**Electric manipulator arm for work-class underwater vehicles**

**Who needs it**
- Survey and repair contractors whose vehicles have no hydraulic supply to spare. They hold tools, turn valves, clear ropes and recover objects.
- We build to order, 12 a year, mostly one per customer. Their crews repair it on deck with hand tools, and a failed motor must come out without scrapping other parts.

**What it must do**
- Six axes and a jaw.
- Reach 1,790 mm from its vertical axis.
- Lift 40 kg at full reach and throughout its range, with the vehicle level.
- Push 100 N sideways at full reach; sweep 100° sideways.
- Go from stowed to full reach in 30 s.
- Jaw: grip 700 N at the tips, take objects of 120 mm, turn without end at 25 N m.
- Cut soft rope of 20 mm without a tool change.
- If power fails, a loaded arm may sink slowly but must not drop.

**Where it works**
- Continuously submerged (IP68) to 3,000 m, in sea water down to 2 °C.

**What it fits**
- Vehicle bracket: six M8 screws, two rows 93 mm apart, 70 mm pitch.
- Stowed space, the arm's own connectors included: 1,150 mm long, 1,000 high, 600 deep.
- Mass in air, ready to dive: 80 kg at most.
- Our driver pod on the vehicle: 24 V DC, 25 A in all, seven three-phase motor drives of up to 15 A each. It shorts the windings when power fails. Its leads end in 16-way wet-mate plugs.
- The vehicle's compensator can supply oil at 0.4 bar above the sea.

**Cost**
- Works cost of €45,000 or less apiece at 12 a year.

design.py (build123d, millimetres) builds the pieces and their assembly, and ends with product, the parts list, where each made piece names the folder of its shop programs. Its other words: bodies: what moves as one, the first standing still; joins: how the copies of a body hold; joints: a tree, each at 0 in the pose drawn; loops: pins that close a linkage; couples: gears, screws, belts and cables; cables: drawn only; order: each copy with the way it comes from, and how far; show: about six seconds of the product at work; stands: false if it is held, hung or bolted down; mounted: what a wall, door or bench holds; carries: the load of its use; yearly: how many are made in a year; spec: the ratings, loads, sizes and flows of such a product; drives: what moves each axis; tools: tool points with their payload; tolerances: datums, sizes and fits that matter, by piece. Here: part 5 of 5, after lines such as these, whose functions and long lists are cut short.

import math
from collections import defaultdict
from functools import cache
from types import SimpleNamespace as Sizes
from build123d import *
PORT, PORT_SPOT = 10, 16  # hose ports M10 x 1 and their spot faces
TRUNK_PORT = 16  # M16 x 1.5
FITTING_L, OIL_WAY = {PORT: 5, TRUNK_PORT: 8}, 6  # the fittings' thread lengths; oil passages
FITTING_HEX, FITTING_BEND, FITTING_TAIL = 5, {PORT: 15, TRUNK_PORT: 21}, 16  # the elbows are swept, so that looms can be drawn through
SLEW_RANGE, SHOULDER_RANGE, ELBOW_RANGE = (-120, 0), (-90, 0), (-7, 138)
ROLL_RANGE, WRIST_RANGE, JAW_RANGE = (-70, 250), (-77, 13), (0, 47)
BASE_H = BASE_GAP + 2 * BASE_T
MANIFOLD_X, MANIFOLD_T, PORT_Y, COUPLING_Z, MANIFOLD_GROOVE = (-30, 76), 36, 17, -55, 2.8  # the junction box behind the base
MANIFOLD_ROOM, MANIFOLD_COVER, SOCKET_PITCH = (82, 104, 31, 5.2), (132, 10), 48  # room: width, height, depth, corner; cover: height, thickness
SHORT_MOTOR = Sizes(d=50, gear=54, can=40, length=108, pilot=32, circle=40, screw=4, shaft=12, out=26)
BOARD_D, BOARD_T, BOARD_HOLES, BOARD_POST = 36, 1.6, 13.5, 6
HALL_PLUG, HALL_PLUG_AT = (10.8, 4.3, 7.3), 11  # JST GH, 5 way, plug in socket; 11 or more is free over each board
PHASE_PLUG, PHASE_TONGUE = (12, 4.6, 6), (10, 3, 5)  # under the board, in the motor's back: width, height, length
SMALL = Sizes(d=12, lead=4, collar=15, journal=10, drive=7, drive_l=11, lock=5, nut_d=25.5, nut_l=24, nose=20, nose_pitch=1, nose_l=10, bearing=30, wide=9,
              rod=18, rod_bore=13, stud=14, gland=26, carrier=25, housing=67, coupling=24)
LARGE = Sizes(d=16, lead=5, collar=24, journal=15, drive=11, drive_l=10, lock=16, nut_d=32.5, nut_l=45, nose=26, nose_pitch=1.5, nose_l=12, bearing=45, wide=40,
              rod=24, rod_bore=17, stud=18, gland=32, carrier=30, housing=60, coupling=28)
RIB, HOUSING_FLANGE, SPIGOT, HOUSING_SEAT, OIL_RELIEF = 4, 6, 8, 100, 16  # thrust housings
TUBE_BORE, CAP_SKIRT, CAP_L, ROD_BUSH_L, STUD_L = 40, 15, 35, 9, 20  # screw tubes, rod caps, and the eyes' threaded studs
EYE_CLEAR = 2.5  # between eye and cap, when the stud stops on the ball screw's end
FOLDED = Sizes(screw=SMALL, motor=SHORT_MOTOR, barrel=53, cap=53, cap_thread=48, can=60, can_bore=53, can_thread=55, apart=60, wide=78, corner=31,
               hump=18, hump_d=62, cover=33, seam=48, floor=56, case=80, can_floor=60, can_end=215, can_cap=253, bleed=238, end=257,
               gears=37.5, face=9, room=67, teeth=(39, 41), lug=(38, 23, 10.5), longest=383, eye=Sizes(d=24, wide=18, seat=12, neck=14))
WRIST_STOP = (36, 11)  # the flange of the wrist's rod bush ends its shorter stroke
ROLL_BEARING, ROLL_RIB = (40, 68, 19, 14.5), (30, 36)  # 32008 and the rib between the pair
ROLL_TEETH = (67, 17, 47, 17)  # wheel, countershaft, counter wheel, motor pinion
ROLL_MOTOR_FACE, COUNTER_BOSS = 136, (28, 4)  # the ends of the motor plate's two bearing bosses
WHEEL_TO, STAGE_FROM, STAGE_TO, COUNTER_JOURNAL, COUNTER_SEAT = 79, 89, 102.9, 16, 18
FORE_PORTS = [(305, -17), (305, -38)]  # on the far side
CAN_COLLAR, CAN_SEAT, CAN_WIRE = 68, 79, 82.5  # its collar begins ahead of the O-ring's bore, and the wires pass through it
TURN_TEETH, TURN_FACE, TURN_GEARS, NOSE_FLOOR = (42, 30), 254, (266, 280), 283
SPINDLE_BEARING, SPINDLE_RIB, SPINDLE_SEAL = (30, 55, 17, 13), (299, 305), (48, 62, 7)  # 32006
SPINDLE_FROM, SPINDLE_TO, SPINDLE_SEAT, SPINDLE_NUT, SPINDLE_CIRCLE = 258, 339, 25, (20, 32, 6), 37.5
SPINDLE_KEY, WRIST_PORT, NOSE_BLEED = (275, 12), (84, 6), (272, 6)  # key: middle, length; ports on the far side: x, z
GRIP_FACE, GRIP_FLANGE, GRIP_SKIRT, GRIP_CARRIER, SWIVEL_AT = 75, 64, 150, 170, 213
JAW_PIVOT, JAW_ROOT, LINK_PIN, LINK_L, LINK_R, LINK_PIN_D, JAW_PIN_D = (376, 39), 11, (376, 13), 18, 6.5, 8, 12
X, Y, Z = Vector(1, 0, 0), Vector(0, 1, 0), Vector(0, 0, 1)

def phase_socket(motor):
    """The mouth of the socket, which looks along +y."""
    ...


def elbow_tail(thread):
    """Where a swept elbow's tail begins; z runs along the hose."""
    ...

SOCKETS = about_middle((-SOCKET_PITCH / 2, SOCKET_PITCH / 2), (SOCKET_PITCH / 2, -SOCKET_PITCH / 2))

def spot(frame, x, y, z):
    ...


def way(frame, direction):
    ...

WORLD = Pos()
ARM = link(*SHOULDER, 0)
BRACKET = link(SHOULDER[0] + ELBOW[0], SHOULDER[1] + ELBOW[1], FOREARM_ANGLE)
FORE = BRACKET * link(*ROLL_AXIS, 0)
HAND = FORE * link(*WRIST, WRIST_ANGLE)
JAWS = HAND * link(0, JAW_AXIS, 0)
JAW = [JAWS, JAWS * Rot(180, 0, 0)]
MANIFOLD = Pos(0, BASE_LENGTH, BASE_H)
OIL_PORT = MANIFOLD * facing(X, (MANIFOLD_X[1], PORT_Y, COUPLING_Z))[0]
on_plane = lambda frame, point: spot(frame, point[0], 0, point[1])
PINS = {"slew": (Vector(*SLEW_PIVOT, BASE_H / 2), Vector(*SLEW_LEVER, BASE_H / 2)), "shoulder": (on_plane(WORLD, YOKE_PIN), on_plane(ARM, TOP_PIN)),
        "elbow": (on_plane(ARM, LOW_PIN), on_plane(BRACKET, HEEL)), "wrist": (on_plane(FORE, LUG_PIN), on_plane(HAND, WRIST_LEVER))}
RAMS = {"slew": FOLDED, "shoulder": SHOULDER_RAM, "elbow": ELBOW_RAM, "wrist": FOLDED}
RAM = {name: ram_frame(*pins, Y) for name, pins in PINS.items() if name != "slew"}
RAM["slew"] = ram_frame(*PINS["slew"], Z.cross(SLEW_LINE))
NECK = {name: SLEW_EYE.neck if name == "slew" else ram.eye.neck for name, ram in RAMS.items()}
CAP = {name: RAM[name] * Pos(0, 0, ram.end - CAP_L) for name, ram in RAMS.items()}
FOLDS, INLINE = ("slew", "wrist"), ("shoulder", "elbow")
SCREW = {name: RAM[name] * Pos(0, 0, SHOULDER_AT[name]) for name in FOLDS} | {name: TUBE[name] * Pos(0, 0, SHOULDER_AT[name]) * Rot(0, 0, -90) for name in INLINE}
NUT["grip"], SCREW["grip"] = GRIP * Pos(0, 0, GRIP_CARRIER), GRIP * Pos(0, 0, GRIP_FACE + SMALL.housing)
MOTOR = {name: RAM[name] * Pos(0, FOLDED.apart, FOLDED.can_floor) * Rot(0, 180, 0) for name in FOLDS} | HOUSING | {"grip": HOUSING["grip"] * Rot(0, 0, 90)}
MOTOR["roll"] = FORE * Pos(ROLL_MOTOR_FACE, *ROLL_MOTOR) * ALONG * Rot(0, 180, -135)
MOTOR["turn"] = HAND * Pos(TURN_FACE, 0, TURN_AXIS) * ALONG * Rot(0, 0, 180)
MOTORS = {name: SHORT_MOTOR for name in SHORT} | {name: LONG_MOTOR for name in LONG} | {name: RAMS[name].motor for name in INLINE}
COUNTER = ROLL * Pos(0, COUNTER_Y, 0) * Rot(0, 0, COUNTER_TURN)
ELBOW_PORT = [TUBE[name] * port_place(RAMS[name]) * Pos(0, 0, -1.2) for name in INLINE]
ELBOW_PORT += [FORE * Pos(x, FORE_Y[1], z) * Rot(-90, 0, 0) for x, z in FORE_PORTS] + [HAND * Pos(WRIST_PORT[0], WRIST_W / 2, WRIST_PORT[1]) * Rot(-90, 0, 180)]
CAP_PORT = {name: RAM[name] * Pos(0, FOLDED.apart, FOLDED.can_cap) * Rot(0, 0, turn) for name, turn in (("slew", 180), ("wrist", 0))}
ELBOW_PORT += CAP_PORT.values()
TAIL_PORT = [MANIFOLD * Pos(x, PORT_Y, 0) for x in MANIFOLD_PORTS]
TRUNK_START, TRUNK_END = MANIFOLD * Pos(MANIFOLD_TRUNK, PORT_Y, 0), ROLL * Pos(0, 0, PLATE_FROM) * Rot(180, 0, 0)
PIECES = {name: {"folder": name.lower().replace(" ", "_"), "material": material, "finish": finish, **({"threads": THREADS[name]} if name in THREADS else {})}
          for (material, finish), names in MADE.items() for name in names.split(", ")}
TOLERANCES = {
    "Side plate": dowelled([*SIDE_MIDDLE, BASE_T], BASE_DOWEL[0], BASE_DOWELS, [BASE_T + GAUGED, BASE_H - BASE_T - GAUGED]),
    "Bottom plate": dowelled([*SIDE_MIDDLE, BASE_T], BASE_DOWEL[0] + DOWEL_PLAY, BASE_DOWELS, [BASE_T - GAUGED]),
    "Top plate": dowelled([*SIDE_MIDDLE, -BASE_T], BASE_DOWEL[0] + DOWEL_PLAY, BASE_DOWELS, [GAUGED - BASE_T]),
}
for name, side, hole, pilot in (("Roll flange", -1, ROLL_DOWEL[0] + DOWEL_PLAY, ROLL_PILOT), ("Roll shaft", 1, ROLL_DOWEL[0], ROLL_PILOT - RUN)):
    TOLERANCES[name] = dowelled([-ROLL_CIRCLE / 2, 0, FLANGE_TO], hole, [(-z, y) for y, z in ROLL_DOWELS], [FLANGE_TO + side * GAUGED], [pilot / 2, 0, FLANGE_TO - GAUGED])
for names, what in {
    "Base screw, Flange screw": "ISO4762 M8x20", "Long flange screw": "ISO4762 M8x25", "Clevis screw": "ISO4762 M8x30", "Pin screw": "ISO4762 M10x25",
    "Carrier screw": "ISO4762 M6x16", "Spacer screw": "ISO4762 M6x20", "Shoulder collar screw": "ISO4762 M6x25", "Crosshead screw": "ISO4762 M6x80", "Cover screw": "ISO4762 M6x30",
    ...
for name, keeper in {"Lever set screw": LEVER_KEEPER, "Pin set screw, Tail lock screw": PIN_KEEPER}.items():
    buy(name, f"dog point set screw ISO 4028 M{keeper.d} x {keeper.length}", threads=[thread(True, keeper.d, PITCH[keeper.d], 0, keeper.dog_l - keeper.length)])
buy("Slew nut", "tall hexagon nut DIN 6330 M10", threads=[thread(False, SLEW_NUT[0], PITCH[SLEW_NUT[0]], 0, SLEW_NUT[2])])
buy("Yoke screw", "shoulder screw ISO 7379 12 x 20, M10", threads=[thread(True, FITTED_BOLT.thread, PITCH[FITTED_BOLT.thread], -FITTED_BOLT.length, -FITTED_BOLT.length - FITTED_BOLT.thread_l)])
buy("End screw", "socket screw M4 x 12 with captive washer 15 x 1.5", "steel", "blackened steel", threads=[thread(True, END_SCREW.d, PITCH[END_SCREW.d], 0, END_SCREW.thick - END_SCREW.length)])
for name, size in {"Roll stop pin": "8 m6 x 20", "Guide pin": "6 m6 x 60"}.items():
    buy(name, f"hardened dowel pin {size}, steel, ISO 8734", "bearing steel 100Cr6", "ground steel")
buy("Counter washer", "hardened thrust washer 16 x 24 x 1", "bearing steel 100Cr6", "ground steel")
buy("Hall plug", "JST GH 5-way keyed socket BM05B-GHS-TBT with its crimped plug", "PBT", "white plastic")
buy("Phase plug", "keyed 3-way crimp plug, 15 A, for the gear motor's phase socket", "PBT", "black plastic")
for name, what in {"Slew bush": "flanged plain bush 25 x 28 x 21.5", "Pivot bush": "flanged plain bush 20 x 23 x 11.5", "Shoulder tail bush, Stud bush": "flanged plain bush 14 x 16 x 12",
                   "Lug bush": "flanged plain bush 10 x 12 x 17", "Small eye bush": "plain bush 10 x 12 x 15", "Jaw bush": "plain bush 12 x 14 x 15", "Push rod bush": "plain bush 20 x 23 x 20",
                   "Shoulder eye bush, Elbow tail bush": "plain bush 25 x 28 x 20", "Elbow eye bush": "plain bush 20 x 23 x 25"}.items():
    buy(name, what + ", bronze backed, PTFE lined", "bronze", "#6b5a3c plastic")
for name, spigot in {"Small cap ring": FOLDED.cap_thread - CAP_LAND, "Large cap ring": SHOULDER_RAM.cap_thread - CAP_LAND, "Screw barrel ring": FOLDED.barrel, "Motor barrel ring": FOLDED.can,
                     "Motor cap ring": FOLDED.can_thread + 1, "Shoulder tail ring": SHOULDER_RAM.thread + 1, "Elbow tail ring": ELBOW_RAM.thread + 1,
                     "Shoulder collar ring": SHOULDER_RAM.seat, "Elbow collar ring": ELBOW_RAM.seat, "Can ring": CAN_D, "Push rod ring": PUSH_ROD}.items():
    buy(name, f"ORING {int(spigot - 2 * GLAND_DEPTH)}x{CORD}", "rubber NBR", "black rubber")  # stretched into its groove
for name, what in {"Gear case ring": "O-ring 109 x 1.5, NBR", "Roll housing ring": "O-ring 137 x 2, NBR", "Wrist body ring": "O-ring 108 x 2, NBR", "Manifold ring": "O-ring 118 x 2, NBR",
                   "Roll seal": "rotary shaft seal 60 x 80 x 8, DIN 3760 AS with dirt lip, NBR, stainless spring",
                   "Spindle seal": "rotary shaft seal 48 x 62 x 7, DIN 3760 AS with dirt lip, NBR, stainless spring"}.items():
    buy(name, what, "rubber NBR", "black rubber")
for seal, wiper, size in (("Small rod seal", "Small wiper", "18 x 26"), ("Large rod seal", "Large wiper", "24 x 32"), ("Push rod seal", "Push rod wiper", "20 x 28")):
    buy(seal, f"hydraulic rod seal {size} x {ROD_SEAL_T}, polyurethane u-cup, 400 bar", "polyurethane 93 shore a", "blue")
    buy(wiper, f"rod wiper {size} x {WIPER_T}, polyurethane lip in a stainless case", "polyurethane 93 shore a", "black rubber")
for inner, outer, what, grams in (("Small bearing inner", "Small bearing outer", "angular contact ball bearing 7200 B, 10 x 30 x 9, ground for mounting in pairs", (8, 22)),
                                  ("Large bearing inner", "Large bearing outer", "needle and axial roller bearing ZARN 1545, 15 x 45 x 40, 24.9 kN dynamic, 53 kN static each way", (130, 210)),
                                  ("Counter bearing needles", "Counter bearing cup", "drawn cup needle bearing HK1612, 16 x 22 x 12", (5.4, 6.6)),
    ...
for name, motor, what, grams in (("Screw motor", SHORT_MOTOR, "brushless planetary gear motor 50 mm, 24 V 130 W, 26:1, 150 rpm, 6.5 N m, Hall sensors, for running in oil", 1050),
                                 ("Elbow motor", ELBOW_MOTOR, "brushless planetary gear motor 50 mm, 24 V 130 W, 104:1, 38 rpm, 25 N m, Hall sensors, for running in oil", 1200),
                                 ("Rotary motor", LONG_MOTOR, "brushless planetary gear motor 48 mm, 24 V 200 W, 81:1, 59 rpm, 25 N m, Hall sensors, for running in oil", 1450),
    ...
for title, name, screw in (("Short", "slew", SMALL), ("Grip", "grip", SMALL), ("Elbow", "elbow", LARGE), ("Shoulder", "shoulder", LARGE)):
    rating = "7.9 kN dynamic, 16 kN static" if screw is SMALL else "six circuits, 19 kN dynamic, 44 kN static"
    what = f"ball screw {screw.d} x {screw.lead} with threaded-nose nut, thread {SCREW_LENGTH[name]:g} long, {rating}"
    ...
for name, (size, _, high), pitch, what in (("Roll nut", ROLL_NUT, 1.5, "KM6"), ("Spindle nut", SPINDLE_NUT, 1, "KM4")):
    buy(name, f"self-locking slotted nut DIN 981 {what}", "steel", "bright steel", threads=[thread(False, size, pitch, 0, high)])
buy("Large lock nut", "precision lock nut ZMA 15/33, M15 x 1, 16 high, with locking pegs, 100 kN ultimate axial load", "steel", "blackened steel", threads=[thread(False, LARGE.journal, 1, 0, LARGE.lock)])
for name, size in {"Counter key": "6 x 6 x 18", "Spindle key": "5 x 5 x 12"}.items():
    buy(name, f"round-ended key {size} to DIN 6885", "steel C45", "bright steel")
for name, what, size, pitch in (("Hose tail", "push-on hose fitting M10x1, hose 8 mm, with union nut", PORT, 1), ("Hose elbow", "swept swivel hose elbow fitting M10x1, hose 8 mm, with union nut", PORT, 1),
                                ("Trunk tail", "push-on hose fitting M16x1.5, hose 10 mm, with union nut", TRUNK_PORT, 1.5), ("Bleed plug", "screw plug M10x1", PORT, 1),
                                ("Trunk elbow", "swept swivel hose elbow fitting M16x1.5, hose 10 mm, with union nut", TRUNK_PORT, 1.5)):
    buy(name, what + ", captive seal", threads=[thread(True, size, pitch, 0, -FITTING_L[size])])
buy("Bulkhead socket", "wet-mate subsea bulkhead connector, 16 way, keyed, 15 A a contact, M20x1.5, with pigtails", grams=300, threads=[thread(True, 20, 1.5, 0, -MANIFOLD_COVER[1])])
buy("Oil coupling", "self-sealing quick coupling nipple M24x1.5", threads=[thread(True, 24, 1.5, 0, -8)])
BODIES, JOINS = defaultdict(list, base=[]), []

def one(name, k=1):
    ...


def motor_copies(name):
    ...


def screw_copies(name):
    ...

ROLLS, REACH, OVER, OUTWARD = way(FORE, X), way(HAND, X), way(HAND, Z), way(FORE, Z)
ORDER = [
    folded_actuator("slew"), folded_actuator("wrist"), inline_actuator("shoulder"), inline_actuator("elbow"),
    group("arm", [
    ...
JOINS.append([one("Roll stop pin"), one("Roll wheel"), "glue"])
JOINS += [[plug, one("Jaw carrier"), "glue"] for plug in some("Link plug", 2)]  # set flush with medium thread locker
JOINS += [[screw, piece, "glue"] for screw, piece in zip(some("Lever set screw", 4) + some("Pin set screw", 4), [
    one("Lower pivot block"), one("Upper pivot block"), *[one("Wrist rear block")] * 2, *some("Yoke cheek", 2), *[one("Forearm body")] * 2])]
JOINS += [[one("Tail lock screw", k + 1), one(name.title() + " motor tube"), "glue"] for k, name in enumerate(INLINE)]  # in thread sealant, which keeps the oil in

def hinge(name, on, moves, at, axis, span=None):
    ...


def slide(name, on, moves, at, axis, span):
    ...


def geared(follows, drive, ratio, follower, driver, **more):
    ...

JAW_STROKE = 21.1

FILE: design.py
JOINTS = [
    hinge("slew", "base", "yoke", (0, 0, BASE_H / 2), Z, SLEW_RANGE), hinge("shoulder", "yoke", "upper arm", ARM.position, -Y, SHOULDER_RANGE),
    hinge("elbow", "upper arm", "bracket", BRACKET.position, -Y, ELBOW_RANGE), hinge("roll", "bracket", "forearm", spot(FORE, ROLL_RIB[0], 0, 0), ROLLS, ROLL_RANGE),
    hinge("wrist", "forearm", "wrist", HAND.position, -Y, WRIST_RANGE), hinge("jaw turn", "wrist", "hand", spot(JAWS, SPINDLE_RIB[0], 0, 0), REACH),
    hinge("jaw", "hand", "upper jaw", on_plane(JAW[0], JAW_PIVOT), -Y, JAW_RANGE), hinge("lower jaw", "hand", "lower jaw", on_plane(JAW[1], JAW_PIVOT), Y, (-1, JAW_RANGE[1] + 1)),
    slide("push rod", "hand", "push rod", spot(JAWS, SPINDLE_TO - 14, 0, 0), REACH, (0, JAW_STROKE)),
    slide("grip nut", "wrist", "grip nut", spot(JAWS, SWIVEL_AT, 0, 0), REACH, (0, JAW_STROKE)), hinge("grip screw", "wrist", "grip screw", SCREW["grip"].position, REACH),
    hinge("countershaft", "forearm", "countershaft", spot(COUNTER, 0, 0, STAGE_FROM), ROLLS), hinge("roll motor", "forearm", "roll motor", MOTOR["roll"].position, ROLLS),
    hinge("turn motor", "wrist", "turn motor", MOTOR["turn"].position, REACH),
]
LOOPS = [{"between": ["grip nut", "push rod"], "at": list(spot(JAWS, SWIVEL_AT + SMALL.wide, 0, 0)), "axis": list(REACH)}]
COUPLES = [geared("countershaft", "roll", ROLL_TEETH[0] / ROLL_TEETH[1], one("Countershaft"), one("Roll wheel")),
           geared("roll motor", "countershaft", -ROLL_TEETH[2] / ROLL_TEETH[3], one("Roll pinion"), one("Counter wheel")),
           geared("turn motor", "jaw turn", -TURN_TEETH[0] / TURN_TEETH[1], one("Turn pinion"), one("Turn wheel")),
           geared("grip screw", "grip nut", -360 / SMALL.lead, *screw_copies("grip"), unit=True)]
for title, frame in zip(("upper", "lower"), JAW):
    JOINTS.append(hinge(title + " link", "push rod", title + " link", on_plane(frame, (LINK_PIN[0] - LINK_L, LINK_PIN[1])), Y, (-29, 29)))
    LOOPS.append({"between": [title + " link", title + " jaw"], "at": list(on_plane(frame, LINK_PIN)), "axis": list(Y)})
for name, on, works in (("slew", "base", "yoke"), ("shoulder", "yoke", "upper arm"), ("elbow", "upper arm", "bracket"), ("wrist", "forearm", "wrist")):
    ram, (tail, pin), out, across = RAMS[name], PINS[name], way(RAM[name], Z), Z if name == "slew" else Y
    drawn, longest = (pin - tail).length - NECK[name], ram.longest - ram.eye.neck - WRIST_STOP[1] * (name == "wrist")
    JOINTS += [hinge(name + " actuator", on, name + " actuator", tail, across, {"slew": (-1, 8), "shoulder": (-1, 96), "elbow": (-2, 6), "wrist": (-4, 6)}[name]),
               slide(name + " rod", name + " actuator", name + " rod", spot(CAP[name], 0, 0, CAP_SKIRT), out, (ram.end + EYE_CLEAR - drawn, longest - drawn)),
               hinge(name + " screw", name + " actuator", name + " screw", SCREW[name].position, out)]
    LOOPS.append({"between": [name + " rod", works], "at": list(pin), "axis": list(across)})
    COUPLES.append(geared(name + " screw", name + " rod", -360 / ram.screw.lead, *screw_copies(name), unit=True))
    if name in FOLDS:
        k = FOLDS.index(name) + 1
        JOINTS.append(hinge(name + " motor", name + " actuator", name + " motor", MOTOR[name].position, out))
        COUPLES.append(geared(name + " motor", name + " screw", -FOLDED.teeth[1] / FOLDED.teeth[0], one("Motor gear", k), one("Screw gear", k)))

# Torque = thrust x lever; the ball screws pass on 85 %. Each driver limits its current by the joint's place, so the full thrust is used only where the lever is short.
#   slew: 8.8 kN x 26.6, its shortest (62 in mid-travel)        wrist: 6.5 kN x 41, its shortest
#   shoulder: 15 kN x 89.5 with the arm level; upright the driver allows 17 kN x 39.6, which is 673 N m
#   elbow: 26.7 kN x 20, its shortest, at both ends; 40 kg level take 8 kN in mid-travel (66), and 10.5 kN is the mean over the range, for 2,500 hours
#   grip: 7.6 kN x 25, half to each jaw, which is 870 N at the tips; on the cutter all of it goes through the upper link, 13 off the rod's axis
#   roll: 25 N m x 10.90 x 0.94, all in rolling bearings        jaw turn: 25 N m x 1.4 x 0.95
# What these thrusts ask, against a yield of 515 MPa in strain-hardened 316, 205 in plain 316 and 240 in the aluminium:
#   elbow eye: 26.7 kN on 355 mm2 = 75 MPa        rod, at its thread's root: on 180 mm2 = 148 MPa        lock nut: 29 kN at peak, of 100
#   heel pin: 200 MPa of bending, with no step under load        pivot stud: 4.4 kN on each end, in shear, 29 MPa
#   crosshead's shank: 95 N m on the cutter, 140 MPa        roll dowels: 357 N m at peak on three at radius 23, 103 MPa of shear with no help from friction
#   base dowels: 20.5 kN at peak on the front one, 181 MPa of shear with no help from friction
DRIVES = [{"joint": joint, "by": motor_copies(motor), "rated": rated, "peak": peak, "speed": speed, "brake": False}
          for joint, motor, rated, peak, speed in (("slew", "slew", 235, 270, 9), ("shoulder", "shoulder", 1340, 1610, 4), ("elbow", "elbow", 533, 580, 2.7), ("roll", "roll", 256, 357, 32),
                                                   ("wrist", "wrist", 265, 345, 7.8), ("jaw turn", "turn", 33, 48, 252), ("jaw", "grip", 95, 108, 22))]

# ================================================================ hoses and wires
# Supply: 24 V DC, 25 A, from the vehicle through a fuse and the stop contactor in the driver pod, which is a unit of its own. Opening that
# contactor, or loss of the RS485 link, cuts all seven drivers. The pod also gives 5 V, 0.5 A for the Hall sensors and boards.
# Each motor has its own driver there (12 A peak; 15 A for the 200 W motors) and eight ETFE wires: three phases of 0.75 mm2, 1.5 across, to its
# phase plug; 5 V, ground and three Hall lines of 0.14 mm2, 0.8 across, to its Hall board. The four motors on the trunk share 5 V and ground.
# The loom ends on the board's J1; the motor's own Hall lead, with the same five wires, ends on J2.
# There are no brakes: the drivers hold it. When the contactor opens, a normally closed relay at each driver shorts the windings,
# so that a loaded arm sinks slowly. Position comes from Hall counts, after homing on the stops; the jaw's turn is steered by speed, and needs no home.
#   Bulkhead socket-1: elbow motor; socket-2: shoulder and slew motors; each motor through a black hose of its own.
#   Bulkhead socket-3: roll and wrist motors; socket-4: jaw turn and grip motors; through the trunk hose and the roll shaft, then the forearm's two hoses.
# The looms are drawn in with their contacts crimped on, and these are then pushed into their plugs. They fill half of a fitting's bore at most.
# The sockets' pigtails are plugged to them under the manifold's cover
# The hoses are full of oil, and carry the compensator's 0.4 bar from the oil coupling to every housing; the compensator is a unit on the vehicle.
# The oil is an insulating anti-wear mineral oil of ISO VG 5, thin enough in a cold sea to follow the rods through the gaps round the looms
HOSE, TRUNK, LOOM = 10, 12, {1: 3.6, 2: 5, 4: 7}  # looms by the motors that they serve
PHASES, SIGNALS, LANE = 1.5, 0.8, 1.3  # near a motor its wires lie flat, side by side
CLEAR_HOSE, WIRE = "#9a9c2e plastic", "orange plastic"


def via(body, frame, *points):
    """Points of a cable on one body: x, y, z and the way it runs, in that frame."""
    return [[body, list(spot(frame, *p[:3])), list(way(frame, p[3:]).normalized())] for p in points]


def on_tail(body, place, heading):
    return via(body, place, (0, 0, FITTING_HEX + 1, 0, 0, heading), (0, 0, FITTING_HEX + FITTING_TAIL, 0, 0, heading))[::heading]


def on_elbow(body, place, heading, size=PORT):
    return via(body, place * elbow_tail(size), (0, 0, 1, 0, 0, heading), (0, 0, FITTING_TAIL, 0, 0, heading))[::heading]


def in_tail(place, size=PORT):
    """A loom from its hose down through a straight fitting and the manifold's roof."""
    return via("base", place, (0, 0, FITTING_HEX, 0, 0, -1), (0, 0, (MANIFOLD_ROOM[1] - BASE_H) / 2, 0, 0, -1))


def in_elbow(body, place, heading=1, size=PORT):
    """A loom from its hose through a swept elbow, or the other way."""
    bend, half = FITTING_BEND[size], math.sqrt(0.5)
    return via(body, place, (bend, 0, FITTING_HEX + bend, -heading, 0, 0), (bend * (1 - half), 0, FITTING_HEX + bend * half, -heading, 0, -heading),
               (0, 0, FITTING_HEX, 0, 0, -heading), (0, 0, -FITTING_L[size], 0, 0, -heading))[::heading]


def to_socket(k, x=0):
    return via("base", MANIFOLD, *[(SOCKETS[k - 1][0] + x, MANIFOLD_T + y, SOCKETS[k - 1][1], 0, 1, 0) for y in (0, MANIFOLD_COVER[1])])


def cable(diameter, finish, *runs):
    return {"d": diameter, "finish": finish, "through": [point for run in runs for point in run]}


def leads(body, name, *start, beside=True):
    """A motor's phases and Hall lines from the loom's end to their plugs; start: y, z and the way, in the motor's frame. They pass beside the motor, or come from behind it."""
    motor, bend = MOTORS[name], 3 * PHASES
    out, plug = motor.can / 2 + 1.8, phase_socket(motor).position + Y * PHASE_PLUG[2]
    top = -motor.length - BOARD_POST - BOARD_T - HALL_PLUG[2]
    if beside:
        phases, signals = [(out, plug.Z + bend, 0, -1)], [(out, top + 1.5, 0, -1), ((out + HALL_PLUG_AT) / 2, top - 3, -1, 0)]
    else:
        phases, signals = [(out, plug.Z - 3 * bend, 0, 1), (out, plug.Z - bend, 0, 1)], []
    phases, signals = [*start, *phases, (out - bend, plug.Z, -1, 0), (plug.Y, plug.Z, -1, 0)], [*start, *signals, (HALL_PLUG_AT, top, 0, 1)]
    return [cable(d, WIRE, via(body, MOTOR[name], *[(x, y, z, 0, dy, dz) for y, z, dy, dz in run])) for d, x, run in ((PHASES, -LANE, phases), (SIGNALS, LANE, signals))]


def sensor_lead(body, name):
    """A motor's own five Hall wires, from its back past the board's rim to the board's second plug."""
    back, out = -MOTORS[name].length, BOARD_D / 2 + SIGNALS
    top = back - BOARD_POST - BOARD_T - HALL_PLUG[2]
    return cable(SIGNALS, WIRE, via(body, MOTOR[name], (0, -out, back, 0, 0, -1), (0, -out, top + 1, 0, 0, -1),
                                    (0, -(out + HALL_PLUG_AT) / 2, top - 3, 0, 1, 0), (0, -HALL_PLUG_AT, top, 0, 0, 1)))


def inline_leads(name):
    ram = RAMS[name]
    y, z, out = ram.tube / 2 - 1.2 - FITTING_L[PORT], ram.port - (ram.seam - SPIGOT - LARGE.housing), ram.motor.can / 2 + 1.8
    return leads(name + " actuator", name, (y, z, -1, 0), (out, z - (y - out), 0, -1))


CABLES = [
    cable(TRUNK, CLEAR_HOSE, on_tail("base", TRUNK_START, 1), via("base", WORLD, (72, 364, 240, 0.6, -0.4, 0.8), (92, 290, 294, 0, -1, 0), (54, 130, 222, -0.2, -1, -0.25)),
          via("yoke", WORLD, (39, -19, 178, 0, -0.1, -1), (40, -21, 144, 0.05, 0, -1), (79, -22, 106, 1, 0, 0)),
          via("upper arm", WORLD, (147, -27, 165, 0.2, 0, 1), (163, -36, 308, 0, 0, 1), (160, -38, 390, 0.05, 0, 1), (182.5, -38, 462, 0.05, 0, 1), (178, -33, 530, -0.03, 0, 1),
              (177, -28, 614, -0.03, 0, 1), (171, -25, 705, 0, 0, 1)),
          via("bracket", BRACKET, (-40, -6, 85, 0, 0.1, 1)), on_elbow("bracket", TRUNK_END, -1, TRUNK_PORT)),
    cable(HOSE, "black rubber", on_tail("base", TAIL_PORT[2], 1), via("base", WORLD, (50, 330, 228, 0.5, -1, 0), (92, 160, 200, 0, -1, -0.35)), on_elbow("slew actuator", CAP_PORT["slew"], -1)),
    cable(HOSE, "black rubber", on_tail("base", TAIL_PORT[1], 1), via("base", WORLD, (34, 371, 248, 0.7, -0.1, 0.8), (76, 300, 338, 0.1, -1, 0), (50, 200, 262, -0.25, -0.6, -1), (56, 120, 184, 0, -1, -0.25)), on_elbow("shoulder actuator", ELBOW_PORT[0], -1)),
    cable(HOSE, "black rubber", on_tail("base", TAIL_PORT[0], 1), via("base", WORLD, (8, 360, 232, 0.9, -0.6, 0.7), (54, 240, 330, 0, -1, 0), (32, 110, 214, 0, -1, -0.5)),
          via("yoke", WORLD, (39, 17, 172, 0, -0.1, -1), (40, 18, 144, 0.05, 0, -1), (79, 22, 106, 1, 0, 0)), on_elbow("elbow actuator", ELBOW_PORT[1], -1)),
    cable(HOSE, CLEAR_HOSE, on_elbow("forearm", ELBOW_PORT[2], 1), via("forearm", FORE, (385, 70, -20, 1, -0.2, 0)), on_elbow("wrist actuator", CAP_PORT["wrist"], -1)),
    cable(HOSE, "black rubber", on_elbow("forearm", ELBOW_PORT[3], 1), via("forearm", FORE, (400, 76, -42, 1, -0.1, 0)), on_elbow("wrist", ELBOW_PORT[4], -1)),
    # wires inside the fittings and housings
    cable(LOOM[1], WIRE, in_tail(TAIL_PORT[0]), to_socket(1)),
    cable(LOOM[1], WIRE, in_tail(TAIL_PORT[1]), via("base", MANIFOLD, (6, 12, -72, -0.2, 0, -1)), to_socket(2, -2.5)),
    cable(LOOM[1], WIRE, in_tail(TAIL_PORT[2]), via("base", MANIFOLD, (18, 12, -72, -0.5, 0, -1)), to_socket(2, 2.5)),
    cable(LOOM[4], WIRE, in_tail(TRUNK_START)),
    cable(LOOM[2], WIRE, via("base", TRUNK_START, (0, 2.6, -28, 0, 0, -1)), to_socket(3)),
    cable(LOOM[2], WIRE, via("base", TRUNK_START, (0, -2.6, -28, 0, 0, -1), (-2, -4, -74, 0, 0, -1)), to_socket(4)),
    *[cable(LOOM[1], WIRE, in_elbow(name + " actuator", place)) for name, place in (*CAP_PORT.items(), *zip(INLINE, ELBOW_PORT))],
    *[lead for name in FOLDS for lead in leads(name + " actuator", name, (0, FOLDED.can_floor - FOLDED.can_cap + FITTING_L[PORT], 0, 1), beside=False)],
    *inline_leads("shoulder"), *inline_leads("elbow"),
    cable(LOOM[4], WIRE, in_elbow("bracket", TRUNK_END, size=TRUNK_PORT), via("bracket", FORE, (0, 0, 0, 1, 0, 0)), via("forearm", FORE, (200, 0, 0, 1, 0, 0), (230, 0, 0, 1, 0, 0))),
    *leads("forearm", "roll", (32, ROLL_MOTOR_FACE - 230, 0, -1)),
    cable(LOOM[1], WIRE, via("forearm", FORE, (230, 2, 2, 1, 0, 0), (280, 1, 1, 1, 0, 0), (297, 7.5, -8.5, 0.7, 0.65, -0.7), (FORE_PORTS[0][0], 44, FORE_PORTS[0][1], 0, 1, 0)),
          in_elbow("forearm", ELBOW_PORT[2], -1)),
    cable(LOOM[2], WIRE, via("forearm", FORE, (230, -2, -2, 1, 0, 0), (284, -3, 2, 1, 0, 0), (306, 7, -8.5, 0.35, 0.6, -0.75), (FORE_PORTS[1][0], 44, FORE_PORTS[1][1], 0, 1, 0)),
          in_elbow("forearm", ELBOW_PORT[3], -1)),

    cable(LOOM[2], WIRE, in_elbow("wrist", ELBOW_PORT[4]), via("wrist", HAND, (WRIST_PORT[0], 21, WRIST_PORT[1], 0, -1, 0))),
    *leads("wrist", "turn", (-21, WRIST_PORT[0] + 1.5 - TURN_FACE, 1, 0), beside=False),
    cable(LOOM[1], WIRE, via("wrist", HAND, (CAN_WIRE, 21, WRIST_PORT[1], 0, -1, 0)), via("wrist", JAWS, (CAN_WIRE, 0, CAN_COLLAR / 2 + 1, 0, 0, -1))),
    *leads("wrist", "grip", (CAN_COLLAR / 2 + 1, CAN_WIRE - GRIP_FACE, -1, 0), (31.5, CAN_WIRE - GRIP_FACE, -1, 0), (27, CAN_WIRE - GRIP_FACE - 4.5, 0, -1), (27, -SHORT_MOTOR.gear - 3, 0, -1)),
    *[sensor_lead(name + " actuator", name) for name in RAMS], sensor_lead("forearm", "roll"), sensor_lead("wrist", "turn"), sensor_lead("wrist", "grip"),
]

product = {
    "name": "Seven-function electric subsea manipulator arm",
    "yearly": 12,
    "pieces": PIECES,
    "tolerances": TOLERANCES,
    "bodies": dict(BODIES),
    "joins": JOINS,
    "joints": JOINTS,
    "loops": LOOPS,
    "couples": COUPLES,
    "drives": DRIVES,
    "tools": [{"on": one("Jaw body"), "at": list(spot(JAWS, 485, 0, 0)), "payload_kg": 40}],
    "carries": [{"on": [one("Jaw body", 2)], "newtons": 392}],
    "cables": CABLES,
    "order": ORDER,
    "show": [{"move": {"shoulder": -35, "elbow": 75, "wrist": -45, "jaw": JAW_RANGE[1]}, "seconds": 2}, {"move": {"slew": -60, "roll": 170}, "seconds": 1.5},
             {"move": {"jaw": 5}, "seconds": 0.6}, {"move": {"jaw turn": 360}, "seconds": 1.2, "steady": True},
             {"move": {"slew": 0, "shoulder": 0, "elbow": 0, "roll": 0, "wrist": 0, "jaw": 0}, "seconds": 2}],
    "stands": False,
    "mounted": [one("Side plate")],  # by six M8 screws from the vehicle
    "spec": {"grams": 69000, "volts": 24, "watts": 600, "ip": 68,
             "flows": [{"of": "oil", "bar": 0.4, "in": list(spot(OIL_PORT, 0, 0, FITTING_TAIL)), "out": list(spot(TRUNK_START, 0, 0, FITTING_TAIL)), "bore": 4}]},
}
